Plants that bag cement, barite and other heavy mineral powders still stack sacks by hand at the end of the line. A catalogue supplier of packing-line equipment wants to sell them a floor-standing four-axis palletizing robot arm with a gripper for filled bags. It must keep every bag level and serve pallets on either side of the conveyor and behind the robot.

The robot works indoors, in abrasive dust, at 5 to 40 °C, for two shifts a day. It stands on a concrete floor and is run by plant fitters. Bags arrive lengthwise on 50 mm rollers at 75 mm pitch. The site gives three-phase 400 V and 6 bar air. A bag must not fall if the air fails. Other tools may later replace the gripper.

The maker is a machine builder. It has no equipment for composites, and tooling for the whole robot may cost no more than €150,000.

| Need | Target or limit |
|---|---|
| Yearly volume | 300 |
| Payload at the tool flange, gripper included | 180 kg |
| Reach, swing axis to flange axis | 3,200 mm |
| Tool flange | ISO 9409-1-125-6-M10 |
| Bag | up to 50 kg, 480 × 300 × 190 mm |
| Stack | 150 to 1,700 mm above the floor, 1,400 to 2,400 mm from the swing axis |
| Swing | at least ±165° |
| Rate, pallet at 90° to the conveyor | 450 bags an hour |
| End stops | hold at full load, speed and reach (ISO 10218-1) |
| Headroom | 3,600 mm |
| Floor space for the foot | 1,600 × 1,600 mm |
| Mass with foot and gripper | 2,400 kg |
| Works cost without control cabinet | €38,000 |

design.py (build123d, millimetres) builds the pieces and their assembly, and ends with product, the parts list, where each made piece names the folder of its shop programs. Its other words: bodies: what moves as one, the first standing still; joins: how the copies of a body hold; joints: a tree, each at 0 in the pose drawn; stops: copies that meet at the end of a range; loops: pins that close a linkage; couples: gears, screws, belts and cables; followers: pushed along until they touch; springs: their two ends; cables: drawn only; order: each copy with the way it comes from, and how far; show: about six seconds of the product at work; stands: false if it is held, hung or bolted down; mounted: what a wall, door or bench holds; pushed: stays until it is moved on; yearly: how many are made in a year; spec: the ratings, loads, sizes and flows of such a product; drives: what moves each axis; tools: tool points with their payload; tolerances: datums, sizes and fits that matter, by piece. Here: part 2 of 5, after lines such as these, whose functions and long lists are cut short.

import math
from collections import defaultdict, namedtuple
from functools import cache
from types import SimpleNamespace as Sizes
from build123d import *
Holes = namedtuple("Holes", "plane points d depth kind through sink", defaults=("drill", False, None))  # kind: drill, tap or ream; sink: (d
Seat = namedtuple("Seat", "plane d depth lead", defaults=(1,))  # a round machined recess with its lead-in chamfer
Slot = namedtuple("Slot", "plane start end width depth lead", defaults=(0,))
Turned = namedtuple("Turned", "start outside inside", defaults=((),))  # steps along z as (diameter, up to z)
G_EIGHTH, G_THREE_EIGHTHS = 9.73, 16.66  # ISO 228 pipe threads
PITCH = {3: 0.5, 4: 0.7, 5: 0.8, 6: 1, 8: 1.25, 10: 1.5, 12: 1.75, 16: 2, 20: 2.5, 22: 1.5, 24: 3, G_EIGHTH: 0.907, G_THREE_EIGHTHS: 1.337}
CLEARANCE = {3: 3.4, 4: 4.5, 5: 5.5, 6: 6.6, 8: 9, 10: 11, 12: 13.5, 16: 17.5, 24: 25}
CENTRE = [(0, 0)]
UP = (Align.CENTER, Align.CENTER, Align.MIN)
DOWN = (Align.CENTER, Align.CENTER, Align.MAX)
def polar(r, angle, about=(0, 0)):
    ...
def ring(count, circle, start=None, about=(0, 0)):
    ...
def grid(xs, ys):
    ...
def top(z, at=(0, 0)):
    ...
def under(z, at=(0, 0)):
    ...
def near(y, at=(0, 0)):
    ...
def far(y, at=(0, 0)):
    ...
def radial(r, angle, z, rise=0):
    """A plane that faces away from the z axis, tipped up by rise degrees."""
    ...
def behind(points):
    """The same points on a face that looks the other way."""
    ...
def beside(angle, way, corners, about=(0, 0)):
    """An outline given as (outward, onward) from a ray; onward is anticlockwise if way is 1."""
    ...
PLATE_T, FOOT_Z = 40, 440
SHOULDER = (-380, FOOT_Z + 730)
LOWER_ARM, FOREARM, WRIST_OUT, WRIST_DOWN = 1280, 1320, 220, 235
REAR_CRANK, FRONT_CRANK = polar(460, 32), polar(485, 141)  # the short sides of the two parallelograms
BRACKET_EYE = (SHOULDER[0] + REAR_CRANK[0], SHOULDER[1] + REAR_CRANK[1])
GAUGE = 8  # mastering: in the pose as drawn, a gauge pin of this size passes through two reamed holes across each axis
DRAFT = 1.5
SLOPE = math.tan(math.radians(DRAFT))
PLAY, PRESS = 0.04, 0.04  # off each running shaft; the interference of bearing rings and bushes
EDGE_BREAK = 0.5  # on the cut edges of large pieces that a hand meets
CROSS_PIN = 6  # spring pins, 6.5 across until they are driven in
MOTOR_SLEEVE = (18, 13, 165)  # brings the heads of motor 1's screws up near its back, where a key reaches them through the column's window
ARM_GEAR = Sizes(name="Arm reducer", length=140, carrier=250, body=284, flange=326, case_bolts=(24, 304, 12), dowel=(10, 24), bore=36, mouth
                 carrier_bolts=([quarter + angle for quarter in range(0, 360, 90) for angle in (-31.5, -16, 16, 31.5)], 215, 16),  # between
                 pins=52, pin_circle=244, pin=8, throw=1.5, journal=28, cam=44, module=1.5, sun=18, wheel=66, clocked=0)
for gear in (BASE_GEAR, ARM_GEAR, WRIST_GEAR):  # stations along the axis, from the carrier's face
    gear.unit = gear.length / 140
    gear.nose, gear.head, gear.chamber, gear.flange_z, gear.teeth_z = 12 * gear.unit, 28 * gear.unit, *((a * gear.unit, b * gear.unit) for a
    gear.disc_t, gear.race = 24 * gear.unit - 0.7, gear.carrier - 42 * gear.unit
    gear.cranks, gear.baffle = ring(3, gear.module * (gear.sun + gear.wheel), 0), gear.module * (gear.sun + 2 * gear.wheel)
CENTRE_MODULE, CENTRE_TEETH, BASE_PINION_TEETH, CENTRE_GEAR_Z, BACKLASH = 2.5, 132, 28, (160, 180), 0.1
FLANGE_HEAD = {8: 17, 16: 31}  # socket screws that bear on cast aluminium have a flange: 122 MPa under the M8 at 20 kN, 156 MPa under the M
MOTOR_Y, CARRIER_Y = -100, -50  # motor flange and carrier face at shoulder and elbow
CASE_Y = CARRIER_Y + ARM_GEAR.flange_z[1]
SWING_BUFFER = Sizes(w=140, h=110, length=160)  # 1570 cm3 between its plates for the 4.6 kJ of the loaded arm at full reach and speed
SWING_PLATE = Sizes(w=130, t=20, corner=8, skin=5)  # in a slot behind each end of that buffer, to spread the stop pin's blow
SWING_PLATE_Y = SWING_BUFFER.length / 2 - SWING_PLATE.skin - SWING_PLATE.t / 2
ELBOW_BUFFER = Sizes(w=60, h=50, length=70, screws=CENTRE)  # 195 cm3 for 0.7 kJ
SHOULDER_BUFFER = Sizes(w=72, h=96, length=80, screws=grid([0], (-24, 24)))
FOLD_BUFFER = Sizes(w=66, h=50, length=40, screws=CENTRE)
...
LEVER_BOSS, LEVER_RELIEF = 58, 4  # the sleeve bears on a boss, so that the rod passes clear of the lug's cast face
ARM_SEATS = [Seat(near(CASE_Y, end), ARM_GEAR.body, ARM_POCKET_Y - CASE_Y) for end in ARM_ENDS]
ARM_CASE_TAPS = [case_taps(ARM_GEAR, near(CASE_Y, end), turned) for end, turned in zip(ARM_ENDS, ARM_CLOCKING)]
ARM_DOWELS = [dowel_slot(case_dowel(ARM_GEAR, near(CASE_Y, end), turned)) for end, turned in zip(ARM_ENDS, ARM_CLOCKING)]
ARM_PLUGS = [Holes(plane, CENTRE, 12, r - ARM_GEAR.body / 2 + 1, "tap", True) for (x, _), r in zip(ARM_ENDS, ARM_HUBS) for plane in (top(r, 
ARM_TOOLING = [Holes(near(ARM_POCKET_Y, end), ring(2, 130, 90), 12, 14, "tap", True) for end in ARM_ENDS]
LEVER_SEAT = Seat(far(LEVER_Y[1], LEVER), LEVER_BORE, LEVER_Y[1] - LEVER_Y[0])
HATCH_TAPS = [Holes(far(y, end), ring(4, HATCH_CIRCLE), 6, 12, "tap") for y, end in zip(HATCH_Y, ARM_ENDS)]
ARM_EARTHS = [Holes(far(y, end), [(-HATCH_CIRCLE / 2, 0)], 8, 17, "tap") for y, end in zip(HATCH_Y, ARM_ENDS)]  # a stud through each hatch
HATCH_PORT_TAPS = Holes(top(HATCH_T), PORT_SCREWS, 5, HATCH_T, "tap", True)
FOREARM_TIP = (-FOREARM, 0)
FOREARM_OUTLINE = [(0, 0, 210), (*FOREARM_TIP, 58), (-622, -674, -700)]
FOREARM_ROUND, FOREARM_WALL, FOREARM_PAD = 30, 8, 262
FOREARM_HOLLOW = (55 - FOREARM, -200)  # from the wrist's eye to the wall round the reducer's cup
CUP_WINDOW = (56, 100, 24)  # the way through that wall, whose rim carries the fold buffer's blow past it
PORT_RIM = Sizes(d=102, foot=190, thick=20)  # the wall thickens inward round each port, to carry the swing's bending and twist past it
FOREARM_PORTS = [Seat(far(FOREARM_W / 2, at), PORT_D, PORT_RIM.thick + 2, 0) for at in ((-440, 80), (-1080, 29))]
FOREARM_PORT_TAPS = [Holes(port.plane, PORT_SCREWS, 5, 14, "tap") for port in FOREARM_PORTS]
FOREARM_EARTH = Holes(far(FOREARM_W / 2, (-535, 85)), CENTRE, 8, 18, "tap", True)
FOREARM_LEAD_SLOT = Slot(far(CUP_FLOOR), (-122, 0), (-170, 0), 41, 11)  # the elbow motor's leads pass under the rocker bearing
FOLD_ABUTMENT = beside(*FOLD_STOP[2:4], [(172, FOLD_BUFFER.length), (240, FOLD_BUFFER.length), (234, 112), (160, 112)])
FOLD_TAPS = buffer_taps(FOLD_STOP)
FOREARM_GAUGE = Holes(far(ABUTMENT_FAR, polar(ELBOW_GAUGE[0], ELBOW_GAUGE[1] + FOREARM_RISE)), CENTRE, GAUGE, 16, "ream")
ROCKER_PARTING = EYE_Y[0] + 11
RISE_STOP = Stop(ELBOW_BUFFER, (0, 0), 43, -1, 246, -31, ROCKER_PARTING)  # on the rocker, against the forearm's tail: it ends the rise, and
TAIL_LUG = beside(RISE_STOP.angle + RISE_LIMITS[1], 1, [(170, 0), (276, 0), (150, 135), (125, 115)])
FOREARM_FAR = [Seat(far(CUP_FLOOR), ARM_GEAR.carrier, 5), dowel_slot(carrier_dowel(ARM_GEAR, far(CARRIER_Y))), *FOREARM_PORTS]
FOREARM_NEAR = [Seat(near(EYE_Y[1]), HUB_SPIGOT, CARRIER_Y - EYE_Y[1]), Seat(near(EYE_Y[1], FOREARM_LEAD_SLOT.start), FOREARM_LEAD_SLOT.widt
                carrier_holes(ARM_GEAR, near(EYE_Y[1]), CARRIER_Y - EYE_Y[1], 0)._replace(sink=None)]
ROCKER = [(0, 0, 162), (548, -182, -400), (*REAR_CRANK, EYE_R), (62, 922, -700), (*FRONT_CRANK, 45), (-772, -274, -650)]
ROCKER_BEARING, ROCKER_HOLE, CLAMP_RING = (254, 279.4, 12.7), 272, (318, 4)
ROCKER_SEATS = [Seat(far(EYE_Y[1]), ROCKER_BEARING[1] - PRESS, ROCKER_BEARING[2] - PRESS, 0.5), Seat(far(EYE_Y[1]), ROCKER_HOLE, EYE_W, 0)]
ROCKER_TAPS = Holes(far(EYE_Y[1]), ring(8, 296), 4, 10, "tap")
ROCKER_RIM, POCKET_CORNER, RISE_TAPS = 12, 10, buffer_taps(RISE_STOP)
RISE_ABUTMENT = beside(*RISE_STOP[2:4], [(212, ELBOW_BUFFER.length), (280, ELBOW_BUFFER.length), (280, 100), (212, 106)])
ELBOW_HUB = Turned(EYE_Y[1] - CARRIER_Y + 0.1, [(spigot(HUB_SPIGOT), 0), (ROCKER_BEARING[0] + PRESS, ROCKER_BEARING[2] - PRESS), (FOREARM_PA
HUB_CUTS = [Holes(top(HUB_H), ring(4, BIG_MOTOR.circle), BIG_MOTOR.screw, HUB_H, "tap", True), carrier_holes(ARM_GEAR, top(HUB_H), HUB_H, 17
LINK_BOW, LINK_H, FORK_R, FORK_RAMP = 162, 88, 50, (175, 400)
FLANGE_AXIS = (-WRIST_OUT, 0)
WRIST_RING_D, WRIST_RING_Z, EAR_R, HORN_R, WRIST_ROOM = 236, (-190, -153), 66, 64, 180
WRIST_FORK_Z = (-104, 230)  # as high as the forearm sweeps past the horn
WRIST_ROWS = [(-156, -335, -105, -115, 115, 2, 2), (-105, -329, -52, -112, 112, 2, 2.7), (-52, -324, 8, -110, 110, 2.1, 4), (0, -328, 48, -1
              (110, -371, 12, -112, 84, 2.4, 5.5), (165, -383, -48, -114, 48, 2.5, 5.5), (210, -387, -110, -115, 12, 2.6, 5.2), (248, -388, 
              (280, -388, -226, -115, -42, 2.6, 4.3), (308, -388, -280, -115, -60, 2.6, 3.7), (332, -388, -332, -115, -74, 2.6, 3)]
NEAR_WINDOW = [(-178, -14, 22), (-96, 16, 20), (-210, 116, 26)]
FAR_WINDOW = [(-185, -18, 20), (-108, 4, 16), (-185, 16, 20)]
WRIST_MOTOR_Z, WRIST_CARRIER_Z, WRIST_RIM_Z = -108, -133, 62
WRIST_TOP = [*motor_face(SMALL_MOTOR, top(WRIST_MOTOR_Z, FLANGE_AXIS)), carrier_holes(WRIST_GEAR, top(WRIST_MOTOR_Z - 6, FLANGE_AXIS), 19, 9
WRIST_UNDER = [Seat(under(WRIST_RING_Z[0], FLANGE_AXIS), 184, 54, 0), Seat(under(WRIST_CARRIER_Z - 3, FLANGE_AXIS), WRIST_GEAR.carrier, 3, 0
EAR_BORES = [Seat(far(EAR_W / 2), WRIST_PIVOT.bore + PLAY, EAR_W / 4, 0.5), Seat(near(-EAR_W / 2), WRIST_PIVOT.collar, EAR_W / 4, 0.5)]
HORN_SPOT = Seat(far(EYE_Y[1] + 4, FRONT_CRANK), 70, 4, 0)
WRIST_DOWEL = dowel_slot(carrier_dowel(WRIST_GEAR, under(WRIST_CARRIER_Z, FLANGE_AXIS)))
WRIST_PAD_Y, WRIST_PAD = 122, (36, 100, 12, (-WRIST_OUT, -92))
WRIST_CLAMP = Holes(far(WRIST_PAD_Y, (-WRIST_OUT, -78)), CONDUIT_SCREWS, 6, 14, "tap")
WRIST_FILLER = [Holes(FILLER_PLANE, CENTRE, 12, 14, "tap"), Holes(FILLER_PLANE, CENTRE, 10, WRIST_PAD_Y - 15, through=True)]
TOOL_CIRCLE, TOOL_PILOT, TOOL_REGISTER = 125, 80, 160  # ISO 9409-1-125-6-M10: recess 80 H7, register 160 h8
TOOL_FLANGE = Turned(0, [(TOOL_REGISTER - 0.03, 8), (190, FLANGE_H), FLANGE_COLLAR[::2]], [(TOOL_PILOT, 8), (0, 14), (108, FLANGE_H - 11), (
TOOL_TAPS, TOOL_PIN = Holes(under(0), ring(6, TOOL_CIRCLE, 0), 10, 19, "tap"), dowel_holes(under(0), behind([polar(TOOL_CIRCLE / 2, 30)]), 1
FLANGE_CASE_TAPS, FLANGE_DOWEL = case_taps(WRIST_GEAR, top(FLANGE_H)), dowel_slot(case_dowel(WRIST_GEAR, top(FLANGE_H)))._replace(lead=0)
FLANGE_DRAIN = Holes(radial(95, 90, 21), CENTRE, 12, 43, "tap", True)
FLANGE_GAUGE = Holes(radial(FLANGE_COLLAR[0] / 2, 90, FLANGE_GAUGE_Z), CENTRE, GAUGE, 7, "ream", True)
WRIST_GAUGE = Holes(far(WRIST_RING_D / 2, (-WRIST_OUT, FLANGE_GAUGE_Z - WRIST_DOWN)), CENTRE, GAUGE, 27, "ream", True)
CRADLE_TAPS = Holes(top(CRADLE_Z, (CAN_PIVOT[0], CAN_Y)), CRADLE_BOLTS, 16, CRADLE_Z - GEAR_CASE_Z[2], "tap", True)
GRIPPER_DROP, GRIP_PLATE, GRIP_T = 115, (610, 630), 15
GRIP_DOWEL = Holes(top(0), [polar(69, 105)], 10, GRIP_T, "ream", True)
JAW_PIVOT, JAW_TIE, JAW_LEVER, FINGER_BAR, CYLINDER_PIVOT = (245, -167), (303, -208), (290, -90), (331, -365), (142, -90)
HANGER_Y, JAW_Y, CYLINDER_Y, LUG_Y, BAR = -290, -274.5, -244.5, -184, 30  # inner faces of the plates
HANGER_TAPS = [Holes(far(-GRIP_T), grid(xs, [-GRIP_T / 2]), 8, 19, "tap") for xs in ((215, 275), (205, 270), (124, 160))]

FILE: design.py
JAW_LEVER_TAP = Holes(top(GRIP_T), [JAW_LEVER], 16, GRIP_T, "tap", True)
JAW_TIE_D, JAW_TIE_TAPS = 20, [Holes(plane, CENTRE, 8, 19, "tap") for plane in (top(-JAW_Y), under(JAW_Y))]
FINGER_D, FINGER_PITCH, FINGER_TIP, FINGER_BEND = 16, 75, (100, -504), 60
FINGER_YS, STAY_YS, BAR_L = [(k - 3.5) * FINGER_PITCH for k in range(8)], [(k - 2) * FINGER_PITCH for k in range(5)], 2 * (GRIP_T - JAW_Y)
BAR_SIDE = Plane((BAR / 2, 0, 0), (0, 1, 0), (1, 0, 0))
BAR_HOLES = [Holes(top(BAR / 2), grid([0], FINGER_YS), FINGER_D + 0.1, BAR, through=True), Holes(BAR_SIDE, grid(STAY_YS, [0]), FINGER_D + 0.1, BAR, through=True),
             Holes(top(BAR / 2), grid([0], (JAW_Y - GRIP_T / 2, GRIP_T / 2 - JAW_Y)), CLEARANCE[8], BAR, through=True)]
FINGER_PIN_HOLE = Holes(radial(FINGER_BAR[0] + FINGER_D / 2, 0, FINGER_BAR[1]), CENTRE, CROSS_PIN, FINGER_D, through=True)
BAR_PINS = [Holes(BAR_SIDE, grid(FINGER_YS, [0]), CROSS_PIN, BAR, through=True), Holes(top(BAR / 2), grid([0], STAY_YS), CROSS_PIN, BAR, through=True)]
GUIDE_X, GUIDE_D, GUIDE_Z = 188, 12, (-483, -340)
STAY = Turned(-14, [(24, 14), (FINGER_D, FINGER_BAR[0] + BAR / 2 - GUIDE_X)])
STAY_CUTS = [Holes(radial(12, 0, 0), CENTRE, GUIDE_D + 0.1, 24, through=True), Holes(under(-14), CENTRE, 8, 10, "tap", True),
             Holes(radial(FINGER_D / 2, 0, FINGER_BAR[0] - GUIDE_X), CENTRE, CROSS_PIN, FINGER_D, through=True)]
# A 50 kg bag at 14 m/s2 sideways (full swing speed and acceleration at full reach), its weight, the presser and the jaw's own mass open a jaw with 240 N m.
# On the lever of 77 the air holds 144 N m, and the end lock, which a spring sets when the jaw is shut and the opening air lifts, 165 more; it also keeps the bag if the air fails.
JAW_CYLINDER = Sizes(side=75, bore=63, tube=70, ties=56.5, rod=20, back=-181, front=13, trunnion=45, stroke=70)
SMALL_EYE = Sizes(bore=16, ball=28.6, wide=21, head=38, thick=15, shank=22, length=64, thread=16, tapped=28)
JAW_ROD_END = JAW_LEVER[0] - CYLINDER_PIVOT[0] - SMALL_EYE.length
JAW_PORTS, JAW_NIPPLE = Holes(radial(JAW_CYLINDER.side / 2, 180, 0), [(0, -40), (0, JAW_CYLINDER.back + 15)], G_THREE_EIGHTHS, 10, "tap", True), (-24, 0, 14)
EYE_SPACER_L = CYLINDER_Y - JAW_Y - SMALL_EYE.wide / 2
EYE_SPACER = Turned(0, [(35, EYE_SPACER_L - 4), (28, EYE_SPACER_L)], [(16.1, EYE_SPACER_L)])
PRESSER_X, PRESSER_BODY, PRESSER_Z, PRESSER_STROKE = 138, (48, 112, 240), -274, 175
PRESSER_PLATE, PRESSER_L, PRESSER_T, PRESSER_LIP, PRESSER_BEND = (44, 172), 440, 2, 16, 2
PRESSER_SCREWS, PRESSER_GUIDES = grid((-14, 14), (-22, 22)), grid([0], (-41, 41))
PRESSER_TAPS = [Holes(top(0), PRESSER_SCREWS, 8, 19, "tap"), Holes(radial(PRESSER_BODY[0] / 2, 180, 0), [(0, -22), (0, -42)], G_EIGHTH, 7, "tap", True),
                Holes(under(PRESSER_Z + GRIP_T), PRESSER_SCREWS, 8, 12, "tap", True)]
VALVE_X, VALVE, TERMINAL_X, TERMINAL = -228, (92, 135, 90), 236, (130, 220, 80)
VALVE_SCREWS, TERMINAL_SCREWS, SENSOR_AT, LEAD_HOLE = grid([VALVE_X], (-58, 58)), grid([TERMINAL_X], (-95, 95)), (0, -105), (0, 122)
LEAD_HOLE_D, POST_AT, POST = 40, (0, 175), (64, 20, 100)  # the post holds the conduit above valve block and terminal box
POST_TAPS = [Holes(under(0), grid((-18, 18), [0]), 8, 19, "tap"), Holes(top(POST[2]).rotated((0, 0, 90)), CONDUIT_SCREWS, 6, 14, "tap")]
TERMINAL_ENTRY, HOSE_LANE, HOSE_WINDOW, LEAD_WINDOW, HOSE_SCREWS = 72, (175, 146), (18, 8), (8, 3.5), grid([0], (-16, 16))
HOSE_CLAMPS = [Holes(under(-GRIP_T, at), HOSE_SCREWS, 5, 9, "tap") for at in grid(*((-v, v) for v in HOSE_LANE))]
UNIT_TAPS = [Holes(under(0), [(0, y) for _, y in screws], 6, 11, "tap", True) for screws in (VALVE_SCREWS, TERMINAL_SCREWS)]
GRIP_PILOT = Seat(top(0), TOOL_PILOT, GRIP_T, 0.5)
GRIP_WINDOWS = [(*LEAD_HOLE, LEAD_HOLE_D), (VALVE_X, 0, 76), (TERMINAL_X, 0, 76)]  # hoses and leads run under the plate
HALF_SCREWS = [(x, y - GRIP_T / 2) for taps, y in zip(HANGER_TAPS, (GRIP_T - HANGER_Y, HANGER_Y, LUG_Y)) for x, _ in taps.points] + [(PRESSER_X + x, y) for x, y in PRESSER_SCREWS]
GRIP_HOLES = [Holes(top(0), HALF_SCREWS + [(-x, -y) for x, y in HALF_SCREWS], CLEARANCE[8], GRIP_T, through=True, sink=(18, 0)),
              Holes(top(0), ring(6, TOOL_CIRCLE), 10, GRIP_T, "tap", True), Holes(top(0), ring(6, TOOL_CIRCLE, 0), 17, GRIP_T, through=True),
              Holes(top(0), VALVE_SCREWS + TERMINAL_SCREWS, CLEARANCE[6], GRIP_T, through=True), Holes(top(0), [SENSOR_AT], 12, GRIP_T, "tap", True),
              Holes(top(0, POST_AT), POST_TAPS[0].points, CLEARANCE[8], GRIP_T, through=True), GRIP_DOWEL]


# Features

def belt(circles, less=0):
    """The face inside an outline that wraps the circles, drawn in by less."""
    circles = [(Vector(x, y), r - less) for x, y, r in circles]
    runs = []
    for (a, ra), (b, rb) in zip(circles, circles[1:] + circles[:1]):
        way = (b - a).normalized().rotate(Axis.Z, math.degrees(math.asin((ra - rb) / (b - a).length)))
        out = Vector(way.Y, -way.X)
        runs.append((a + out * ra, b + out * rb, way))
    edges = []
    for (start, end, way), (following, _, _) in zip(runs, runs[1:] + runs[:1]):
        edges.append(Edge.make_line(start, end))
        if (following - end).length > 1e-6:
            edges.append(Edge.make_tangent_arc(end, way, following))
    return Face(Wire(edges))


def drafted(face, ys, parting, rounds=(0, 0)):
    """A side outline between two depths y, drafted both ways from the parting, with rounded edges."""
    with BuildPart() as slab:
        for y, radius in zip(ys, rounds):
            if y != parting:
                with BuildPart(mode=Mode.PRIVATE) as half:
                    extrude(face, abs(y - parting), dir=(0, 0, 1))
                    draft(half.faces().sort_by(Axis.Z)[1:-1], Plane.XY, DRAFT)
                    if radius:
                        fillet(half.faces().sort_by(Axis.Z)[-1].edges(), radius)
                add(near(parting) * (half.part if y < parting else half.part.mirror(Plane.XY)))
    return slab.part


def rod(plane, d, start, end, points=CENTRE, mode=Mode.ADD):
    with Locations(plane.offset(start)), Locations(*points):
        Cylinder(d / 2, end - start, align=UP, mode=mode)


def boss(plane, d, height, points=CENTRE, mode=Mode.ADD):
    """A drafted boss whose top, of diameter d, lies in the plane."""
    with Locations(plane), Locations(*points):
        Cone(d / 2 + height * SLOPE, d / 2, height, align=DOWN, mode=mode)


def block(xs, ys, zs, mode=Mode.ADD):
    with Locations((xs[0], ys[0], zs[0])):
        Box(xs[1] - xs[0], ys[1] - ys[0], zs[1] - zs[0], align=Align.MIN, mode=mode)


def polygon(plane, points):
    return plane * Face(Wire.make_polygon(points))


def spun(points, mode=Mode.ADD):
    revolve(polygon(Plane.XZ, points), Axis.Z, mode=mode)


def drill_size(holes):
    return {"drill": holes.d, "ream": holes.d - 0.3, "tap": round(holes.d - PITCH.get(holes.d, 0), 1)}[holes.kind]


def drill_depth(holes):
    return holes.depth + (2 * PITCH[holes.d] if holes.kind == "tap" and not holes.through else 0)


def slot_face(ends, width):
    return belt([(*end, width / 2) for end in ends])


def slot(cut, mode=Mode.ADD):
    extrude(cut.plane * slot_face([cut.start, cut.end], cut.width), cut.depth, dir=-cut.plane.z_dir, mode=mode)


def machine(*features):
    """Cuts holes, seats and slots into the piece being built."""
    for cut in features:
        if isinstance(cut, Slot):
            slot(cut, Mode.SUBTRACT)
            if cut.lead:
                extrude(cut.plane.reverse() * slot_face(behind([cut.start, cut.end]), cut.width + 2 * cut.lead), cut.lead, taper=45, mode=Mode.SUBTRACT)
            continue
        r, points = cut.d / 2, getattr(cut, "points", CENTRE)
        mouth, foot = [(r, 0)], [(r, -cut.depth)]
        if isinstance(cut, Seat):
            mouth = [(r + cut.lead, 0), (r, -cut.lead)] if cut.lead else mouth
        else:
            if cut.sink:
                wide, deep = cut.sink[0] / 2, cut.sink[1]
                mouth = [(wide, 0), (wide, -deep), (r, -deep)] if deep else [(wide, 0), (r, r - wide)]
            if drill_depth(cut) > cut.depth:
                foot += [(drill_size(cut) / 2, -cut.depth), (drill_size(cut) / 2, -drill_depth(cut))]
        tool = Solid.revolve(polygon(Plane.XZ, [(0, 0), *mouth, *foot, (0, foot[-1][1])]), 360, Axis.Z)
        with Locations(cut.plane), Locations(*points):
            add(tool, mode=Mode.SUBTRACT)


def eye_seat(pivot, at, y=LINK_Y, width=EYE_W):
    return Seat(far(y + width / 2, at), pivot.od - PRESS, width, 0.5)


def other_end(seat):
    return seat._replace(plane=seat.plane.offset(-seat.depth).reverse())


def bearing_eye(pivot, seat):
    """A through bore for two bearings and their seals, with the circlip grooves between them."""
    machine(seat, other_end(seat))
    for z in pivot.clips:
        rod(seat.plane.offset(z - seat.depth / 2), pivot.clip[0], -pivot.clip[1] / 2 - 0.05, pivot.clip[1] / 2 + 0.05, mode=Mode.SUBTRACT)


def contour(start, steps, inside=False, edge=0.5):
    """The (r, z) corners of turned steps, with every standing edge chamfered."""
    way, points = -1 if inside else 1, []
    for k, (d, end) in enumerate(steps):
        r, begin = d / 2, steps[k - 1][1] if k else start
        first, last = (d and (not 0 <= j < len(steps) or way * (d - steps[j][0]) > 2 * edge) for j in (k - 1, k + 1))
        points += [(r - way * edge, begin), (r, begin + edge)] if first else [(r, begin)]
        points += [(r, end - edge), (r - way * edge, end)] if last else [(r, end)]
    return points


def turn(shape):
    bore = contour(shape.start, shape.inside or [(0, shape.outside[-1][1])], inside=True)
    spun(contour(shape.start, shape.outside) + bore[::-1])


def gear_face(module, teeth, gap_at=None):
    """Involute teeth of 20 degrees, with a tooth on +x or a gap at the given angle."""
    pitch = module * teeth / 2
    base, root, tip = pitch * math.cos(math.radians(20)), pitch - 1.25 * module, pitch + module
    involute = lambda r: math.tan(a := math.acos(min(base / r, 1))) - a
    half = lambda r: math.degrees((math.pi * module / 2 - BACKLASH) / (2 * pitch) + involute(pitch) - involute(r))
    radii, first, edges = [max(base, root), pitch, tip], 0 if gap_at is None else gap_at + 180 / teeth, []
    for k in range(teeth):
        middle = first + 360 * k / teeth
        rising, falling = ([polar(r, middle + side * half(r)) for r in radii] for side in (-1, 1))
        feet = [polar(root, middle - half(root)), polar(root, middle + half(root)), polar(root, middle + 360 / teeth - half(root))]
        edges += [Edge.make_three_point_arc(*rising), Edge.make_line(rising[2], falling[2]), Edge.make_three_point_arc(*falling[::-1]), Edge.make_line(feet[1], feet[2])]
        if base > root:
            edges += [Edge.make_line(feet[0], rising[0]), Edge.make_line(falling[0], feet[1])]
    return Face(Wire(edges))


def prism(face, start, end, mode=Mode.ADD):
    extrude(top(start) * face, end - start, dir=(0, 0, 1), mode=mode)


def rounded(width, height, r, at=(0, 0)):
    return belt([(at[0] + sx * (width / 2 - r), at[1] + sy * (height / 2 - r), r) for sx, sy in ((1, -1), (1, 1), (-1, 1), (-1, -1))])


# Pedestal and base

def make_floor_plate():
    with BuildPart() as plate:
        with BuildSketch() as outline:
            Rectangle(PLATE_SIDE, PLATE_SIDE)
            chamfer(outline.vertices(), PLATE_CORNER)
            Circle(PLATE_OPENING / 2, mode=Mode.SUBTRACT)
        extrude(amount=PLATE_T)
        chamfer(plate.faces().sort_by(Axis.Z)[-1].outer_wire().edges(), EDGE_BREAK)
        machine(ANCHOR_HOLES, TWIST_FOOT_TAPS, TWIST_FOOT_PINS)
    return plate.part


def make_pedestal_shell():
    with BuildPart() as hand_hole:
        revolve(polygon(Plane.XZ, [(r, z) for r, zs in ((PEDESTAL_D / 2 - 30, HAND_HOLE_Z), (PEDESTAL_D / 2 + 10, HAND_HOLE_Z[::-1])) for z in zs]), Axis.Z, HAND_HOLE_SPAN)
        fillet(hand_hole.edges().sort_by(SortBy.LENGTH)[:4], HAND_HOLE_R)
    with BuildPart() as shell:
        with BuildSketch(top(PLATE_T)):
            Circle(PEDESTAL_D / 2)
            Circle(PEDESTAL_D / 2 - PEDESTAL_WALL, mode=Mode.SUBTRACT)
        extrude(amount=FOOT_Z - RING_T - PLATE_T)
        for angle in HAND_HOLES:
            add(hand_hole.part, rotation=(0, 0, angle - HAND_HOLE_SPAN / 2), mode=Mode.SUBTRACT)
        fillet([edge for side in shell.faces().sort_by(SortBy.AREA)[-2:] for rim in side.inner_wires() for edge in rim.edges()], EDGE_BREAK)
    return shell.part


def make_pedestal_ring():
    with BuildPart() as flange:
        with BuildSketch(top(FOOT_Z - RING_T)):
            Circle(PEDESTAL_D / 2)
            Circle(RING_BORE / 2, mode=Mode.SUBTRACT)
        extrude(amount=RING_T)
        machine(RING_TAPS, RING_PINS)
    return flange.part


def make_harness_bracket():
    """Reaches from the floor plate over its opening, and holds the harness's lowest clamp on axis 1"""
    b = TWIST_BRACKET
    upright, foot = b.face - b.t / 2, PLATE_T + b.t / 2
    with BuildPart() as bracket:
        with BuildSketch(Plane.YZ):
            with BuildLine():
                FilletPolyline((b.heel, foot), (upright, foot), (upright, b.neck), radius=b.bend + b.t / 2)
            trace(line_width=b.t)
        extrude(amount=b.w / 2, both=True)
        extrude(near(b.face) * belt(TWIST_HEAD), b.t, dir=(0, -1, 0))
        machine(TWIST_CLAMP, TWIST_LEDGE, *TWIST_FOOT_HOLES)
    return bracket.part


def swing_abutment():
    """A sill that the stop pin passes over, a block outside the pin's path, and its buttress"""
    inner, outer = (SWING_BUFFER_AT[0] + side * SWING_BUFFER.w / 2 for side in (-1, 1))
    with BuildPart() as abutment:
        for xs, thick, height in (((inner, outer), SILL_W, SILL_TOP - DECK_Z), ((328, outer), 42, SWING_BUFFER.h), ((336, 372), 124, SWING_BUFFER.h)):
            corners = [(x, ABUTMENT_Y + y) for x, ys in zip(xs, ((thick, 0), (0, thick))) for y in ys]
            extrude(polygon(top(DECK_Z), corners), height, taper=DRAFT)
        split(bisect_by=Plane((0, ABUTMENT_Y + 42, DECK_Z + SWING_BUFFER.h), z_dir=(0, -5, -4)))
    return abutment.part


def base_skin():
    foot_top, inside = FOOT_Z + FOOT_T, SHROUD_T / math.cos(math.radians(CONE_ANGLE))
    with BuildPart() as lugs:  # carry the shroud
        spun([(cone_r(DECK_Z) - inside, DECK_Z), (cone_r(SHROUD_LUG_TOP) - inside, SHROUD_LUG_TOP), (412, SHROUD_LUG_TOP), (404, DECK_Z)])
        extrude(polygon(Plane.YZ, [(-46, DECK_Z), (46, DECK_Z), (38, SHROUD_LUG_TOP), (-38, SHROUD_LUG_TOP)]), CONE_R, both=True, mode=Mode.INTERSECT)
    with BuildPart() as pad:  # carries the connector box
        extrude(polygon(near(BOX_Y), [(-BOX_W / 2, foot_top), (BOX_W / 2, foot_top), (BOX_W / 2 - 3, DECK_Z), (3 - BOX_W / 2, DECK_Z)]), 65, dir=(0, -1, 0))
        chamfer(pad.faces().sort_by(Axis.Y)[-1].edges().sort_by(SortBy.LENGTH)[:2], 3)
    with BuildPart() as base:
        spun([(0, FOOT_Z), (FOOT_D / 2, FOOT_Z), (FOOT_D / 2 - FOOT_T * SLOPE, foot_top), (CONE_R, foot_top), (cone_r(DECK_Z), DECK_Z), (210, DECK_Z), (205, BASE_PAD_Z), (0, BASE_PAD_Z)])
        add(pad.part)
        with PolarLocations(0, 2, angular_range=180):
            add(lugs.part)
        add([abutment := swing_abutment(), abutment.mirror(Plane.XZ)])
    return base.part


def base_room():
    """The hollow under the deck and in the shroud's lugs, with eight ribs that run from the hub to the bosses of the foot bolts"""
    ceiling = DECK_Z - DECK_T
    with BuildPart() as rib:
        extrude(polygon(Plane.YZ.offset(190), [(-6, FOOT_Z + FOOT_T), (6, FOOT_Z + FOOT_T), (8, ceiling), (-8, ceiling)]), FOOT_CIRCLE / 2 - 190, dir=(1, 0, 0))
        split(bisect_by=Plane((190, 0, BASE_HUB_Z), z_dir=(1, 0, 1)))
        extrude(under(ceiling) * belt([(FOOT_CIRCLE / 2, 0, FOOT_BOSS / 2), (CONE_R, 0, FOOT_BOSS / 2)]), ceiling - FOOT_Z, taper=DRAFT)
    with BuildPart() as pocket:
        loft([top(z) * rounded(outer - inner, 2 * half, 5, ((inner + outer) / 2, 0)) for z, inner, outer, half in LUG_POCKET], ruled=True)
    with BuildPart() as room:
        with BuildSketch(Plane.XZ) as section:
            Polygon((0, FOOT_Z), (CONE_R - 12, FOOT_Z), (cone_r(ceiling) - 18, ceiling), (225, ceiling), (200, BASE_HUB_Z), (CABLE_WAY / 2, BASE_HUB_Z), (CABLE_WAY / 2, BASE_PAD_Z), (0, BASE_PAD_Z), align=None)
            fillet(section.vertices().filter_by_position(Axis.Y, BASE_HUB_Z - 1, ceiling + 1), 8)
        revolve(axis=Axis.Z)
        with PolarLocations(0, 4):
            add(pocket.part)
        with PolarLocations(0, 8, 22.5):
            add(rib.part, mode=Mode.SUBTRACT)
        extrude(polygon(Plane.XZ, [(347, FOOT_Z + FOOT_T), (361, FOOT_Z + FOOT_T), (363, ceiling), (345, ceiling)]), CONE_R, both=True, mode=Mode.SUBTRACT)  # under the stop's abutments
    return room.part


def harness_window():
    return Solid.extrude(far(BOX_Y + 10) * rounded(*HARNESS_WINDOW), (0, -80, 0))


def make_base():
    with BuildPart() as base:
        add(base_skin())
        add(base_room(), mode=Mode.SUBTRACT)
        add(harness_window(), mode=Mode.SUBTRACT)
        chamfer(base.faces().sort_by(Axis.Z)[0].outer_wire().edges(), EDGE_BREAK)
        machine(*BASE_SEATS, BASE_CARRIER_HOLES, BASE_DOWEL, BASE_DRAIN, BASE_GAUGE, FOOT_HOLES, FOOT_PIN_HOLES, BASE_BOX_TAPS, BASE_CLAMP, *SHROUD_TAPS, *STOP_ROD_HOLES, STOP_ROD_TAPS)
    return base.part


def make_shroud():
    wall = SHROUD_T / math.cos(math.radians(CONE_ANGLE))
    with BuildPart() as shroud:
        spun([(cone_r(SHROUD_FOOT), SHROUD_FOOT), (cone_r(SHROUD_TOP), SHROUD_TOP), (cone_r(SHROUD_TOP) - wall, SHROUD_TOP), (cone_r(SHROUD_FOOT) - wall, SHROUD_FOOT)])
        split(bisect_by=near(SHROUD_EDGE))
        machine(*SHROUD_HOLES)
    return shroud.part


def swing_plate_block(y, less=0, mode=Mode.ADD):
    """A plate, or its upright slot through the buffer, which is less wide and thick"""
    prism(rounded(SWING_PLATE.w - less, SWING_PLATE.t - less, SWING_PLATE.corner - less / 2, (0, y)), -SWING_BUFFER.h / 2, SWING_BUFFER.h / 2, mode)


def make_swing_buffer():
    with BuildPart() as buffer:
        Box(SWING_BUFFER.w, SWING_BUFFER.length, SWING_BUFFER.h)
        for side in (-1, 1):
            swing_plate_block(side * SWING_PLATE_Y, PRESS, Mode.SUBTRACT)
        machine(SWING_BUFFER_HOLE)
    return buffer.part


def make_swing_plate():
    with BuildPart() as plate:
        swing_plate_block(0)
        machine(SWING_BUFFER_HOLE)
    return plate.part


def make_stop_rod():
    return make_dowel(STOP_ROD_D, STOP_ROD_L)


def buffer_holes(b):
    return Holes(top(b.length), b.screws, CLEARANCE[8], b.length, through=True, sink=(FLANGE_HEAD[8] + 1, b.length - BUFFER_GRIP))


def buffer_block(b):
    with BuildPart() as buffer:
        Box(b.w, b.h, b.length, align=UP)
        machine(buffer_holes(b))
    return buffer.part


def make_buffer():
    return buffer_block(SHOULDER_BUFFER)


def make_elbow_buffer():
    return buffer_block(ELBOW_BUFFER)


def make_fold_buffer():
    return buffer_block(FOLD_BUFFER)


def box_mouth(plane):
    x, y = BOX_W / 2 - BOX_WALL, BOX_H / 2 - BOX_WALL
    return polygon(plane, [(x, 22 - y), (x, y - 22), (x - 22, y), (22 - x, y), (-x, y - 22), (-x, 22 - y), (22 - x, -y), (x - 22, -y)])


def box_casting():
    with BuildPart() as tub:
        extrude(under(BOX_DEEP) * rounded(BOX_W, BOX_H, 10), BOX_DEEP, taper=DRAFT)
        extrude(box_mouth(under(BOX_DEEP)), BOX_DEEP - BOX_FLOOR, taper=DRAFT, mode=Mode.SUBTRACT)
    return tub.part


def make_connector_box():
    with BuildPart() as box:
        add(box_casting())
        machine(*BOX_HOLES, LID_TAPS, BOARD_TAPS, ENTRY_TAPS)
    return box.part


def make_box_gasket():
    """The lid's screws pass through spacer washers in its corners, which limit the squeeze to a third."""
    with BuildPart() as gasket:
        prism(rounded(BOX_W, BOX_H, 10), 0, GASKET_T)
        prism(box_mouth(Plane.XY), 0, GASKET_T, Mode.SUBTRACT)
        rod(top(0), 12, 0, GASKET_T, LID_TAPS.points, Mode.SUBTRACT)
    return gasket.part


def make_box_lid():
    with BuildPart() as lid:
        with BuildSketch():
            RectangleRounded(BOX_W, BOX_H, 10)
            with Locations(POWER_SOCKET):
                RectangleRounded(*POWER_CUTOUT, 2, mode=Mode.SUBTRACT)
            for points, d in (([DATA_SOCKET], DATA_D + 0.4), ([AIR_INLET], AIR_D + 0.4), (EARTH_STUDS[1:], CLEARANCE[8]), (LID_TAPS.points, CLEARANCE[6])):
                with Locations(*points):
                    Circle(d / 2, mode=Mode.SUBTRACT)
        extrude(amount=LID_T)
        machine(POWER_TAPS)
    return lid.part


def make_resolver_board():
    with BuildPart() as board:
        Box(BOARD_W, BOARD_H, BOARD_T, align=UP)
        machine(BOARD_HOLES)
    return board.part


def make_cable_tube():
    with BuildPart() as tube:
        turn(CABLE_TUBE)
    return tube.part


# Column

def gear_case_casting():
    rim, roof, deck = GEAR_CASE_Z
    with BuildPart() as case:
        boss(under(roof), GEAR_CASE_D, deck - roof)
        boss(under(rim), GEAR_CASE_RIM - 3, roof - rim)
        fillet(case.edges().filter_by(GeomType.CIRCLE).filter_by_position(Axis.Z, roof - 1, roof + 1).sort_by(SortBy.RADIUS)[0], 5)
        boss(under(rim), 28, roof - rim, GEAR_CASE_UNDER[1].points + GEAR_CASE_DOWEL.points)
        boss(under(rim, BASE_MOTOR_AT), 106, roof - rim)
        boss(under(rim, (-STOP_R, 0)), STOP_BOSS, deck - rim)
        extrude(under(roof) * rounded(110, 60, 5, (55 - STOP_R + 10, 0)), roof - rim - 6, taper=DRAFT)  # web from the boss to the wall
    return case.part

def make_gear_case():
    with BuildPart() as case:
        add(gear_case_casting())
        machine(*GEAR_CASE_UNDER, *GEAR_CASE_TOP, *GEAR_CASE_PLUGS, *STOP_SEATS)
    return case.part


def link_bracket():
    with BuildPart() as arch:
        add(drafted(belt(ARCH_RIB), (ARCH_RIB_Y, LINK_Y), LINK_Y, (10, 0)))
        split(bisect_by=Plane((150, ARCH_RIB_Y, 1270), z_dir=(0.35, 1, -0.55)))
    with BuildPart() as bracket:
        add(drafted(belt(BRACKET), EYE_Y, LINK_Y, (6, 6)))
        for plane in (near(LINK_Y), far(LINK_Y)):
            window = BRACKET_WINDOW if plane.z_dir.Y < 0 else [(x, -z, r) for x, z, r in BRACKET_WINDOW[::-1]]
            loft([plane * belt(window), plane.offset(EYE_W) * belt(window, -EYE_W * SLOPE)], ruled=True, mode=Mode.SUBTRACT)
        add(arch.part)
        add(drafted(belt(STRUT_RIB), (STRUT_RIB_Y, LINK_Y), LINK_Y, (8, 0)))
    return bracket.part


@cache
def column_skin():
    low, high = DISC_Z
    with BuildPart() as foot:  # the cove in which the cheek meets the disc
        prism(belt(CHEEK_PLAN), high, high + CHEEK_FOOT + 10)
        rod(top(low), 2 * DISC_D, 0, high - low)
        fillet(foot.edges().filter_by_position(Axis.Z, high - 0.1, high + 0.1).filter_by(lambda edge: edge.length < DISC_D), CHEEK_FOOT)
        rod(top(high), DISC_D, 0, 100, mode=Mode.INTERSECT)
        split(bisect_by=near(CHEEK_Y[1]))
    with BuildPart() as column:
        add(drafted(belt(CHEEK), CHEEK_Y, LINK_Y, (CHEEK_ROUND, 0)))
        split(bisect_by=top(high))
        add(foot.part)
        split(bisect_by=COLUMN_BACK, keep=Keep.BOTTOM)
        rod(top(0), DISC_D, low, high)
        block((0, DISC_EAR[0]), (0, DISC_EAR[1]), DISC_Z)
        add(link_bracket())
        loft([near(MOTOR_Y) * belt(MOTOR_POCKET), near(MOTOR_Y - 200) * belt(MOTOR_POCKET, -200 * SLOPE)], ruled=True, mode=Mode.SUBTRACT)
        spun([(300, low), (310, GEAR_CASE_Z[2]), (360, GEAR_CASE_Z[2]), (380, low)])
        block(CRADLE_PAD[:2], CRADLE_PAD[2:], (high, CRADLE_Z))
        add(drafted(belt(SHOULDER_ABUTMENT), (CHEEK_Y[1], ABUTMENT_FAR), CHEEK_Y[1]))
        add(drafted(belt(ABUTMENT_POCKET), (CHEEK_Y[1] + 4, ABUTMENT_FAR), ABUTMENT_FAR, (5, 0)), mode=Mode.SUBTRACT)
        for taps in LIFTING_TAPS:
            rod(taps.plane, LIFTING_BOSS[0], -LIFTING_BOSS[1], 0, taps.points)
    return column.part


@cache
def column_room():
    """The hollow of the cheek, with its openings for the base motor, the harness and the shoulder reducer"""
    with BuildPart() as room:
        add(drafted(belt(CHEEK, COLUMN_WALL), (CHEEK_Y[0] + COLUMN_WALL, CHEEK_Y[1] - COLUMN_WALL), LINK_Y, (CHEEK_ROUND - COLUMN_WALL, 5)))
        split(bisect_by=top(DISC_Z[1]))
        split(bisect_by=COLUMN_BACK.offset(-COLUMN_WALL), keep=Keep.BOTTOM)
        extrude(near(MOTOR_Y + COLUMN_WALL) * belt(MOTOR_POCKET, -COLUMN_WALL - 3), 200, mode=Mode.SUBTRACT)
        rod(far(0, SHOULDER), CUP_D + 2 * COLUMN_WALL, MOTOR_Y, CHEEK_Y[1], mode=Mode.SUBTRACT)
        rod(far(0, SHOULDER), CUP_D, -70, CHEEK_Y[1] + 5)
        rod(far(0, SHOULDER), ARM_GEAR.carrier + 20, -70, CUP_FLOOR, mode=Mode.SUBTRACT)
        slot(COLUMN_LEAD_WAY)
        extrude(top(SHOULDER[1] - 200) * rounded(80, 66, 12, (SHOULDER[0], -32)), 50)
        extrude(COLUMN_BACK.offset(5) * rounded(*BACK_WINDOW[2:], 14, BACK_WINDOW[:2]), -18)
        prism(belt(FLOOR_OPENING), GEAR_CASE_Z[2] - 5, DISC_Z[1] + 10)
        rod(top(DISC_Z[0] - 5), 110, 0, 190)
        add(drafted(belt(ARCH_HOLLOW), (-172, -85), LINK_Y, (8, 8)))
    return room.part


def make_column():
    with BuildPart() as column:
        add(column_skin())
        add(column_room(), mode=Mode.SUBTRACT)
        chamfer(column.faces().filter_by(Plane.XY).filter_by_position(Axis.Z, CRADLE_Z - 1, CRADLE_Z + 1).edges().sort_by(Axis.Y)[1:], EDGE_BREAK)  # the open sides of the cradle's pad
        machine(*COLUMN_NEAR, *COLUMN_FAR, *COLUMN_UNDER, COLUMN_SLOT, *BUFFER_TAPS, BACK_TAPS, CRADLE_TAPS, COLUMN_CLAMP, COLUMN_EARTH, *COLUMN_GAUGES, *LIFTING_TAPS, CUP_DRAINS)
        bearing_eye(LINK_PIVOT, eye_seat(LINK_PIVOT, BRACKET_EYE))
    return column.part


def make_motor_sleeve():
    return make_ring(*MOTOR_SLEEVE[:2], 0, MOTOR_SLEEVE[2])


def make_column_cover():
    with BuildPart() as cover:
        prism(belt([(CHEEK_Y[0] + 4, 6, 4), (CHEEK_Y[1] - 4, 6, 4), (CHEEK_Y[1] - 4, BACK_H - 4, 4), (CHEEK_Y[0] + CHEEK_ROUND, BACK_H - CHEEK_ROUND, CHEEK_ROUND)]), 0, BACK_T)
        rod(top(0), CLEARANCE[6], 0, BACK_T, BACK_TAPS.points, Mode.SUBTRACT)
        with BuildSketch(), Locations(*BACK_VENTS):
            SlotOverall(*VENT_SLOT)
        extrude(amount=BACK_T, mode=Mode.SUBTRACT)
    return cover.part


# Arms and links

def arm_beam(wall):
    """The lower arm's beam, which thins toward the elbow; with a wall, the room in it."""
    back = Plane((0, ARM_FAR[0] - wall, 0), z_dir=(ARM_FAR[0] - ARM_FAR[1], LOWER_ARM, 0))
    with BuildPart() as beam:
        add(drafted(belt(ARM_OUTLINE, wall), (ARM_NEAR + wall, ARM_FAR[0] + 20), ARM_PARTING, (ARM_ROUND - wall, 0)))
        split(bisect_by=back, keep=Keep.BOTTOM)
        fillet(beam.faces().sort_by(Axis.Y)[-1].edges(), ARM_ROUND - wall)
    return beam.part


@cache
def lower_arm_skin():
    with BuildSketch() as between_lugs:
        add(belt(ARM_OUTLINE, 6))
        Polygon((0, 0), polar(2 * LOWER_ARM, -LUG_ANGLE), polar(2 * LOWER_ARM, LUG_ANGLE), align=None, mode=Mode.INTERSECT)
    with BuildPart() as pad:  # the raised shoulder end, which backs the stop lugs and runs out in a hollow ramp
        add(drafted(between_lugs.face(), (CASE_Y, ARM_PARTING), ARM_PARTING))
        with BuildSketch(top(-300)):
            with BuildLine():
                ramp = TangentArc((ARM_RAMP[1], ARM_NEAR), (ARM_RAMP[0], CASE_Y), tangent=(-1, -0.1))
                Polyline(ramp @ 1, (ARM_RAMP[0], 0), (2 * LOWER_ARM, 0), (2 * LOWER_ARM, ARM_PARTING), (ARM_RAMP[1] + 120, ARM_PARTING), ramp @ 0)
            make_face()
        extrude(amount=600, dir=(0, 0, 1), mode=Mode.SUBTRACT)
    with BuildPart() as arm:
        add(arm_beam(0))
        add(pad.part)
        for way in (1, -1):
            for inner, y in ((LUG_ROOT, CASE_Y), (LUG_R[0], LUG_NEAR)):
                lug = [(inner, 0), (LUG_R[1], 0), (LUG_HEEL, LUG_L), (inner, LUG_L + LUG_SPREAD * (LUG_HEEL - inner))]
                add(drafted(belt(beside(way * LUG_ANGLE, -way, lug)), (y, ARM_PARTING), ARM_PARTING))
        add(drafted(belt(FOLD_LUG), (CASE_Y + 1, ARM_PARTING), ARM_PARTING))
        add(drafted(belt([(*ARM_ENDS[1], 80), (*GAUGE_EAR, 15)]), (ARM_NEAR, ARM_PARTING), ARM_PARTING))
        add(drafted(belt([(0, 190, 40), (0, 244, 22)]), (ARM_PARTING - 10, ARM_PARTING + 95), ARM_PARTING, (4, 4)))  # pad for a user's hose guide
        add([drafted(Pos(end) * Face(Wire.make_circle(r)), (CASE_Y, ARM_PARTING + 15), ARM_PARTING, (0, 8)) for end, r in zip(ARM_ENDS, ARM_HUBS)])
        add(drafted(belt([(0, 0, 150), (*LEVER, 48)]), (LEVER_Y[0], LEVER_Y[1] - LEVER_RELIEF), ARM_PARTING, (5, 5)))
        boss(LEVER_SEAT.plane, LEVER_BOSS, LEVER_RELIEF)
        for y, end in zip(HATCH_Y, ARM_ENDS):
            boss(far(y, end), HATCH_BOSS, 30)
    return arm.part


@cache
def lower_arm_room():
    with BuildPart() as room:
        add(arm_beam(ARM_WALL))
        extrude(near(ARM_PARTING) * rounded(*PAD_POCKET), ARM_PARTING - CASE_Y - PAD_WALL)
        for y, end in zip(HATCH_Y, ARM_ENDS):
            rod(far(0, end), ARM_GEAR.body + 40, CASE_Y, ARM_POCKET_Y + 14, mode=Mode.SUBTRACT)
            rod(far(y, end), HATCH_BOSS, -28, 0, mode=Mode.SUBTRACT)
            rod(far(y, end), HATCH_D, -40, 5)
    return room.part


def make_lower_arm():
    with BuildPart() as arm:
        add(lower_arm_skin())
        add(lower_arm_room(), mode=Mode.SUBTRACT)
        machine(*ARM_SEATS, *ARM_CASE_TAPS, *ARM_DOWELS, *ARM_PLUGS, *ARM_TOOLING, *ARM_GAUGES, *HATCH_TAPS, *ARM_EARTHS, LEVER_SEAT)
        with Locations(ARM_GAUGES[1].plane):  # leads the gauge pin in
            CounterSinkHole(GAUGE / 2, GAUGE, GAUGE, counter_sink_angle=118)
    return arm.part


def make_arm_hatch():
    with BuildPart() as hatch:
        with BuildSketch():
            Circle(HATCH_BOSS / 2)
            Circle(PORT_D / 2, mode=Mode.SUBTRACT)
            for taps in (HATCH_TAPS[0], ARM_EARTHS[0]):
                with Locations(*taps.points):
                    Circle(CLEARANCE[taps.d] / 2, mode=Mode.SUBTRACT)
        extrude(amount=HATCH_T)
        machine(HATCH_PORT_TAPS)
    return hatch.part


@cache
def forearm_skin():
    half = FOREARM_W / 2
    with BuildPart() as arm:
        add(drafted(belt(FOREARM_OUTLINE), (-half, half), 0, (FOREARM_ROUND, FOREARM_ROUND)))
        boss(near(EYE_Y[1]), FOREARM_PAD, 10)
        for plane in (near(-half, FOREARM_TIP), far(half, FOREARM_TIP)):
            boss(plane, 92, half)
        for port in FOREARM_PORTS:
            add(drafted(rounded(PORT_CLAMP[0] + 10, PORT_CLAMP[1] + 10, 20, (port.plane.origin.X, port.plane.origin.Z)), (half - 20, half), half - 20))
        add(drafted(belt(FOLD_ABUTMENT), (0, ABUTMENT_FAR), 0))
        add(drafted(belt(TAIL_LUG), (4 - half, 0), 0))
    return arm.part


@cache
def forearm_room():
    half, edge = FOREARM_W / 2 - FOREARM_WALL, FOREARM_ROUND - FOREARM_WALL
    with BuildPart() as room:
        add(drafted(belt(FOREARM_OUTLINE, FOREARM_WALL), (-half, half), 0, (edge, edge)))
        block(FOREARM_HOLLOW, (-half - 1, half + 1), (-300, 300), Mode.INTERSECT)
        rod(far(0), CUP_D, CUP_FLOOR, FOREARM_W / 2 + 5)
        extrude(Plane.YZ.offset(FOREARM_HOLLOW[1]) * rounded(*CUP_WINDOW, (CUP_FLOOR + CUP_WINDOW[0] / 2, 0)), 100, dir=(1, 0, 0))
        slot(FOREARM_LEAD_SLOT)
        extrude(near(0) * belt([(-150, 117, 7), (-212, 134, 7)]), half, both=True, mode=Mode.SUBTRACT)  # a web under the buffer's abutment
        rod(FOREARM_EARTH.plane, 2.5 * FOREARM_EARTH.d, -FOREARM_EARTH.depth, 0, mode=Mode.SUBTRACT)
        for port in FOREARM_PORTS:
            with Locations(port.plane.offset(-FOREARM_WALL)):
                Cone(PORT_RIM.d / 2, PORT_RIM.foot / 2, PORT_RIM.thick - FOREARM_WALL, align=DOWN, mode=Mode.SUBTRACT)
            rod(port.plane, PORT_D - 8, -port.depth, 5)
    return room.part


def make_forearm():
    with BuildPart() as arm:
        add(forearm_skin())
        add(forearm_room(), mode=Mode.SUBTRACT)
        machine(*FOREARM_FAR, *FOREARM_NEAR, *FOREARM_PORT_TAPS, FOREARM_EARTH, FOREARM_GAUGE, FOLD_TAPS)
        bearing_eye(WRIST_PIVOT, eye_seat(WRIST_PIVOT, FOREARM_TIP, 0, FOREARM_W))
    return arm.part


def make_elbow_hub():
    with BuildPart() as hub:
        turn(ELBOW_HUB)
        machine(*HUB_CUTS)
    return hub.part


def rocker_casting():
    with BuildSketch() as pockets:  # in the far side
        add(belt(ROCKER, ROCKER_RIM + POCKET_CORNER))
        for at, d in (((0, 0), CLAMP_RING[0] + 4), (FRONT_CRANK, 84), (REAR_CRANK, 84)):
            with Locations(at):
                Circle(d / 2 + POCKET_CORNER, mode=Mode.SUBTRACT)
        offset(amount=POCKET_CORNER)
    with BuildPart() as rocker:
        add(drafted(belt(ROCKER), EYE_Y, ROCKER_PARTING, (10, 4)))
        for face in pockets.faces():
            add(drafted(face, (ROCKER_PARTING, EYE_Y[1]), EYE_Y[1], (4, 0)), mode=Mode.SUBTRACT)
        add(drafted(belt(RISE_ABUTMENT), (ROCKER_PARTING, RISE_STOP.y + ELBOW_BUFFER.h / 2), ROCKER_PARTING))
    return rocker.part


def make_rocker():
    with BuildPart() as rocker:
        add(rocker_casting())
        machine(*ROCKER_SEATS, ROCKER_TAPS, RISE_TAPS)
        for at in (FRONT_CRANK, REAR_CRANK):
            bearing_eye(LINK_PIVOT, eye_seat(LINK_PIVOT, at))
    return rocker.part


CLAMP_RING_HOLES = Holes(top(CLAMP_RING[1]), ROCKER_TAPS.points, CLEARANCE[4], CLAMP_RING[1], through=True, sink=(9, 0))


def make_clamp_ring():
    with BuildPart() as clamp:
        with BuildSketch():
            Circle(CLAMP_RING[0] / 2)
            Circle(ROCKER_HOLE / 2, mode=Mode.SUBTRACT)
        extrude(amount=CLAMP_RING[1])
        machine(CLAMP_RING_HOLES)
    return clamp.part


def curved_link_skin():
    half = LOWER_ARM / 2
    bows = []
    for side in (1, -1):  # each edge is an arc that touches both eyes
        crown = LINK_BOW + side * (LINK_H / 2 - FORK_R)
        radius = (half**2 + crown**2) / (2 * crown)
        x, z = -side * FORK_R * half / radius, -side * FORK_R * (radius - crown) / radius
        bows.append([(x, z), (half, -LINK_BOW - side * LINK_H / 2), (LOWER_ARM - x, z)])
    with BuildSketch() as outline:
        with BuildLine():
            ThreePointArc(*bows[0])
            ThreePointArc(bows[0][2], (LOWER_ARM + FORK_R, 0), bows[1][2])
            ThreePointArc(*bows[1][::-1])
            ThreePointArc(bows[1][0], (-FORK_R, 0), bows[0][0])
        make_face()
    with BuildPart() as link:
        add(drafted(outline.face(), (LINK_Y - FORK_W / 2, LINK_Y + FORK_W / 2), LINK_Y, (5, 5)))
        for side in (1, -1):
            ramp = [(FORK_RAMP[0], FORK_W / 2), (2 * FORK_RAMP[1] - FORK_RAMP[0], 0)]
            ramp += [(LOWER_ARM - x, y) for x, y in ramp[::-1]]
            extrude(polygon(Plane.XY, [(x, LINK_Y + side * y) for x, y in ramp]), 300, both=True, mode=Mode.SUBTRACT)
        add(drafted(offset(outline.sketch, -1, mode=Mode.PRIVATE).face(), EYE_Y, LINK_Y, (9, 9)))
    return link.part


def fork_rooms():
    """The gap of each fork, which closes in a wedge."""
    half = FORK_GAP / 2 + CHEEK_PAD
    with BuildPart() as room:
        add(drafted(rounded(500, 320, 20, (160, -70)), (LINK_Y - FORK_W / 2, LINK_Y + FORK_W / 2), LINK_Y))
        extrude(Pos(0, LINK_Y) * belt([(-150, 0, half), (FORK_RAMP[0], 0, half), (FORK_DEEP, 0, 7), (FORK_RAMP[0], 0, half)]), 300, both=True, mode=Mode.INTERSECT)
        boss(near(LINK_Y + FORK_GAP / 2), LINK_PIVOT.od + 7, 2 * CHEEK_PAD, mode=Mode.SUBTRACT)
    return [room.part, room.part.mirror(Plane.YZ.offset(LOWER_ARM / 2))]


FORK_BORES = [Seat(near(LINK_Y - FORK_W / 2, end), d, depth, 0.5) for d, depth in ((LINK_PIVOT.bore + PLAY, FORK_W), (LINK_PIVOT.collar, FORK_W / 4)) for end in ARM_ENDS]


def make_curved_link():
    with BuildPart() as link:
        add(curved_link_skin())
        add(fork_rooms(), mode=Mode.SUBTRACT)
        machine(*FORK_BORES)
    return link.part


def upper_link_casting():
    with BuildPart() as link:
        add(drafted(belt([(0, 0, UPPER_LINK_R), (*FOREARM_TIP, UPPER_LINK_R)]), UPPER_LINK_Y, UPPER_LINK_Y[1], (8, 0)))
        add(drafted(belt([(-60, 0, 26), (60 - FOREARM, 0, 26)]), (UPPER_LINK_Y[0] + 11, UPPER_LINK_Y[1]), UPPER_LINK_Y[1], (6, 0)), mode=Mode.SUBTRACT)  # channel
    return link.part


STUB_SEATS = [Seat(far(UPPER_LINK_Y[1], at), LINK_PIVOT.bore + PLAY, STUB_DEEP, 0.5) for at in ((0, 0), FOREARM_TIP)]
STUB_TAPS = Holes(far(UPPER_LINK_Y[1] - STUB_DEEP), [(0, 0), FOREARM_TIP], 22, STUB_THREAD, "tap")


def make_upper_link():
    with BuildPart() as link:
        add(upper_link_casting())
        machine(*STUB_SEATS, STUB_TAPS)
    return link.part


def wrist_section(z, x0, x1, y0, y1, front, rear):
    points = []
    for k in range(32):
        c, s = polar(1, 360 * k / 32)
        n = (front + rear) / 2 + (rear - front) / 2 * max(-1, min(1, 2 * c))
        r = (abs(c) ** n + abs(s) ** n) ** (-1 / n)
        points.append(Vector((x0 + x1 + (x1 - x0) * r * c) / 2, (y0 + y1 + (y1 - y0) * r * s) / 2, z))
    return Wire([Edge.make_spline(points, periodic=True, parameters=list(range(33)))])


@cache
def wrist_skin():
    with BuildPart() as wrist:
        add(Solid.make_loft([wrist_section(*row) for row in WRIST_ROWS]))
        rod(top(0, FLANGE_AXIS), WRIST_RING_D, *WRIST_RING_Z)
        add(drafted(Face(Wire.make_circle(EAR_R + 2)), (-EAR_W / 2, EAR_W / 2), 0))
        add(drafted(Pos(*FRONT_CRANK) * Face(Wire.make_circle(HORN_R)), EYE_Y, LINK_Y, (4, 4)))
        add(drafted(rounded(*WRIST_PAD), (80, WRIST_PAD_Y), 80, (0, 3)))
    return wrist.part


@cache
def wrist_room():
    gap, back, (low, high) = EAR_GAP / 2 + CHEEK_PAD, HORN_SPOT.plane.origin.Y, WRIST_FORK_Z
    with BuildPart() as room:
        rod(top(0, FLANGE_AXIS), WRIST_ROOM, WRIST_MOTOR_Z, 390)
        extrude(near(gap) * belt([(-170, low, 0), (100, low, 0), (100, high, 0), (-170, high, 0)]), EAR_GAP + CHEEK_PAD)
        boss(near(EAR_GAP / 2), WRIST_PIVOT.od + 4, 2 * CHEEK_PAD, mode=Mode.SUBTRACT)
        extrude(Plane.YZ.offset(-500) * belt([(150, WRIST_RIM_Z + 8, 0), (150, 400, 0), (back, 400, 0), (back + 160, WRIST_RIM_Z + 168, 160)]), 600)
        extrude(near(-40) * belt(NEAR_WINDOW), 90)
        extrude(near(130) * belt(FAR_WINDOW), 90)
    return room.part


def make_wrist_housing():
    with BuildPart() as wrist:
        add(wrist_skin())
        add(wrist_room(), mode=Mode.SUBTRACT)
        machine(*WRIST_UNDER, *WRIST_TOP, *EAR_BORES, HORN_SPOT, WRIST_CLAMP, WRIST_DOWEL, WRIST_GAUGE, *WRIST_FILLER)
        bearing_eye(LINK_PIVOT, eye_seat(LINK_PIVOT, FRONT_CRANK))
    return wrist.part


def turned_piece(shape, *features):
    with BuildPart() as piece:
        turn(shape)
        machine(*features)
    return piece.part

def make_tool_flange():
    return turned_piece(TOOL_FLANGE, TOOL_TAPS, TOOL_PIN, FLANGE_CASE_TAPS, FLANGE_DOWEL, FLANGE_DRAIN, FLANGE_GAUGE)


def socket_hole(shape, in_head=False):
    plane, (across, depth) = (under(shape.start), DRIVE_SOCKET) if in_head else (top(shape.outside[-1][1]), KEY_SOCKET)
    return Holes(plane, CENTRE, across, depth + 5)


def socket_span(hole):
    return sorted((hole.plane.origin.Z, hole.plane.offset(5 - hole.depth).origin.Z))


def keyed_pin(shape, *features, in_head=False):
    """A pin with a hexagon socket in its threaded end, or in its head."""
    hole = socket_hole(shape, in_head)
    with BuildPart() as pin:
        turn(shape)
        machine(hole, *features)
        hexagon(hole.d + 0.1, *socket_span(hole), Mode.SUBTRACT)
    return pin.part


def make_link_pin():
    return keyed_pin(LINK_PIVOT.pin)


def make_link_spacer():
    return make_ring(LINK_PIVOT.spacer.outside[0][0], LINK_PIVOT.spacer.inside[0][0], -LINK_PIVOT.back, LINK_PIVOT.back)


def make_link_sleeve():
    return turned_piece(LINK_PIVOT.sleeve)


def make_wrist_pin():
    return keyed_pin(WRIST_PIN, WRIST_CAP_TAP)


def make_wrist_cap():
    return turned_piece(WRIST_CAP)


def make_wrist_sleeve():
    return turned_piece(WRIST_PIVOT.sleeve)


def make_stub_pin():
    return keyed_pin(STUB_PIN, in_head=True)


def make_wrist_spacer():
    return turned_piece(WRIST_PIVOT.spacer)


def make_stop_pin():
    return turned_piece(STOP_PIN)


def keyway_top(motor):
    return motor.shaft / 2 + 0.42 * motor.key[1]


def keyway_end(shape, motor):
    return shape.inside[0][1] - motor.chip_room * (len(shape.inside) > 1)
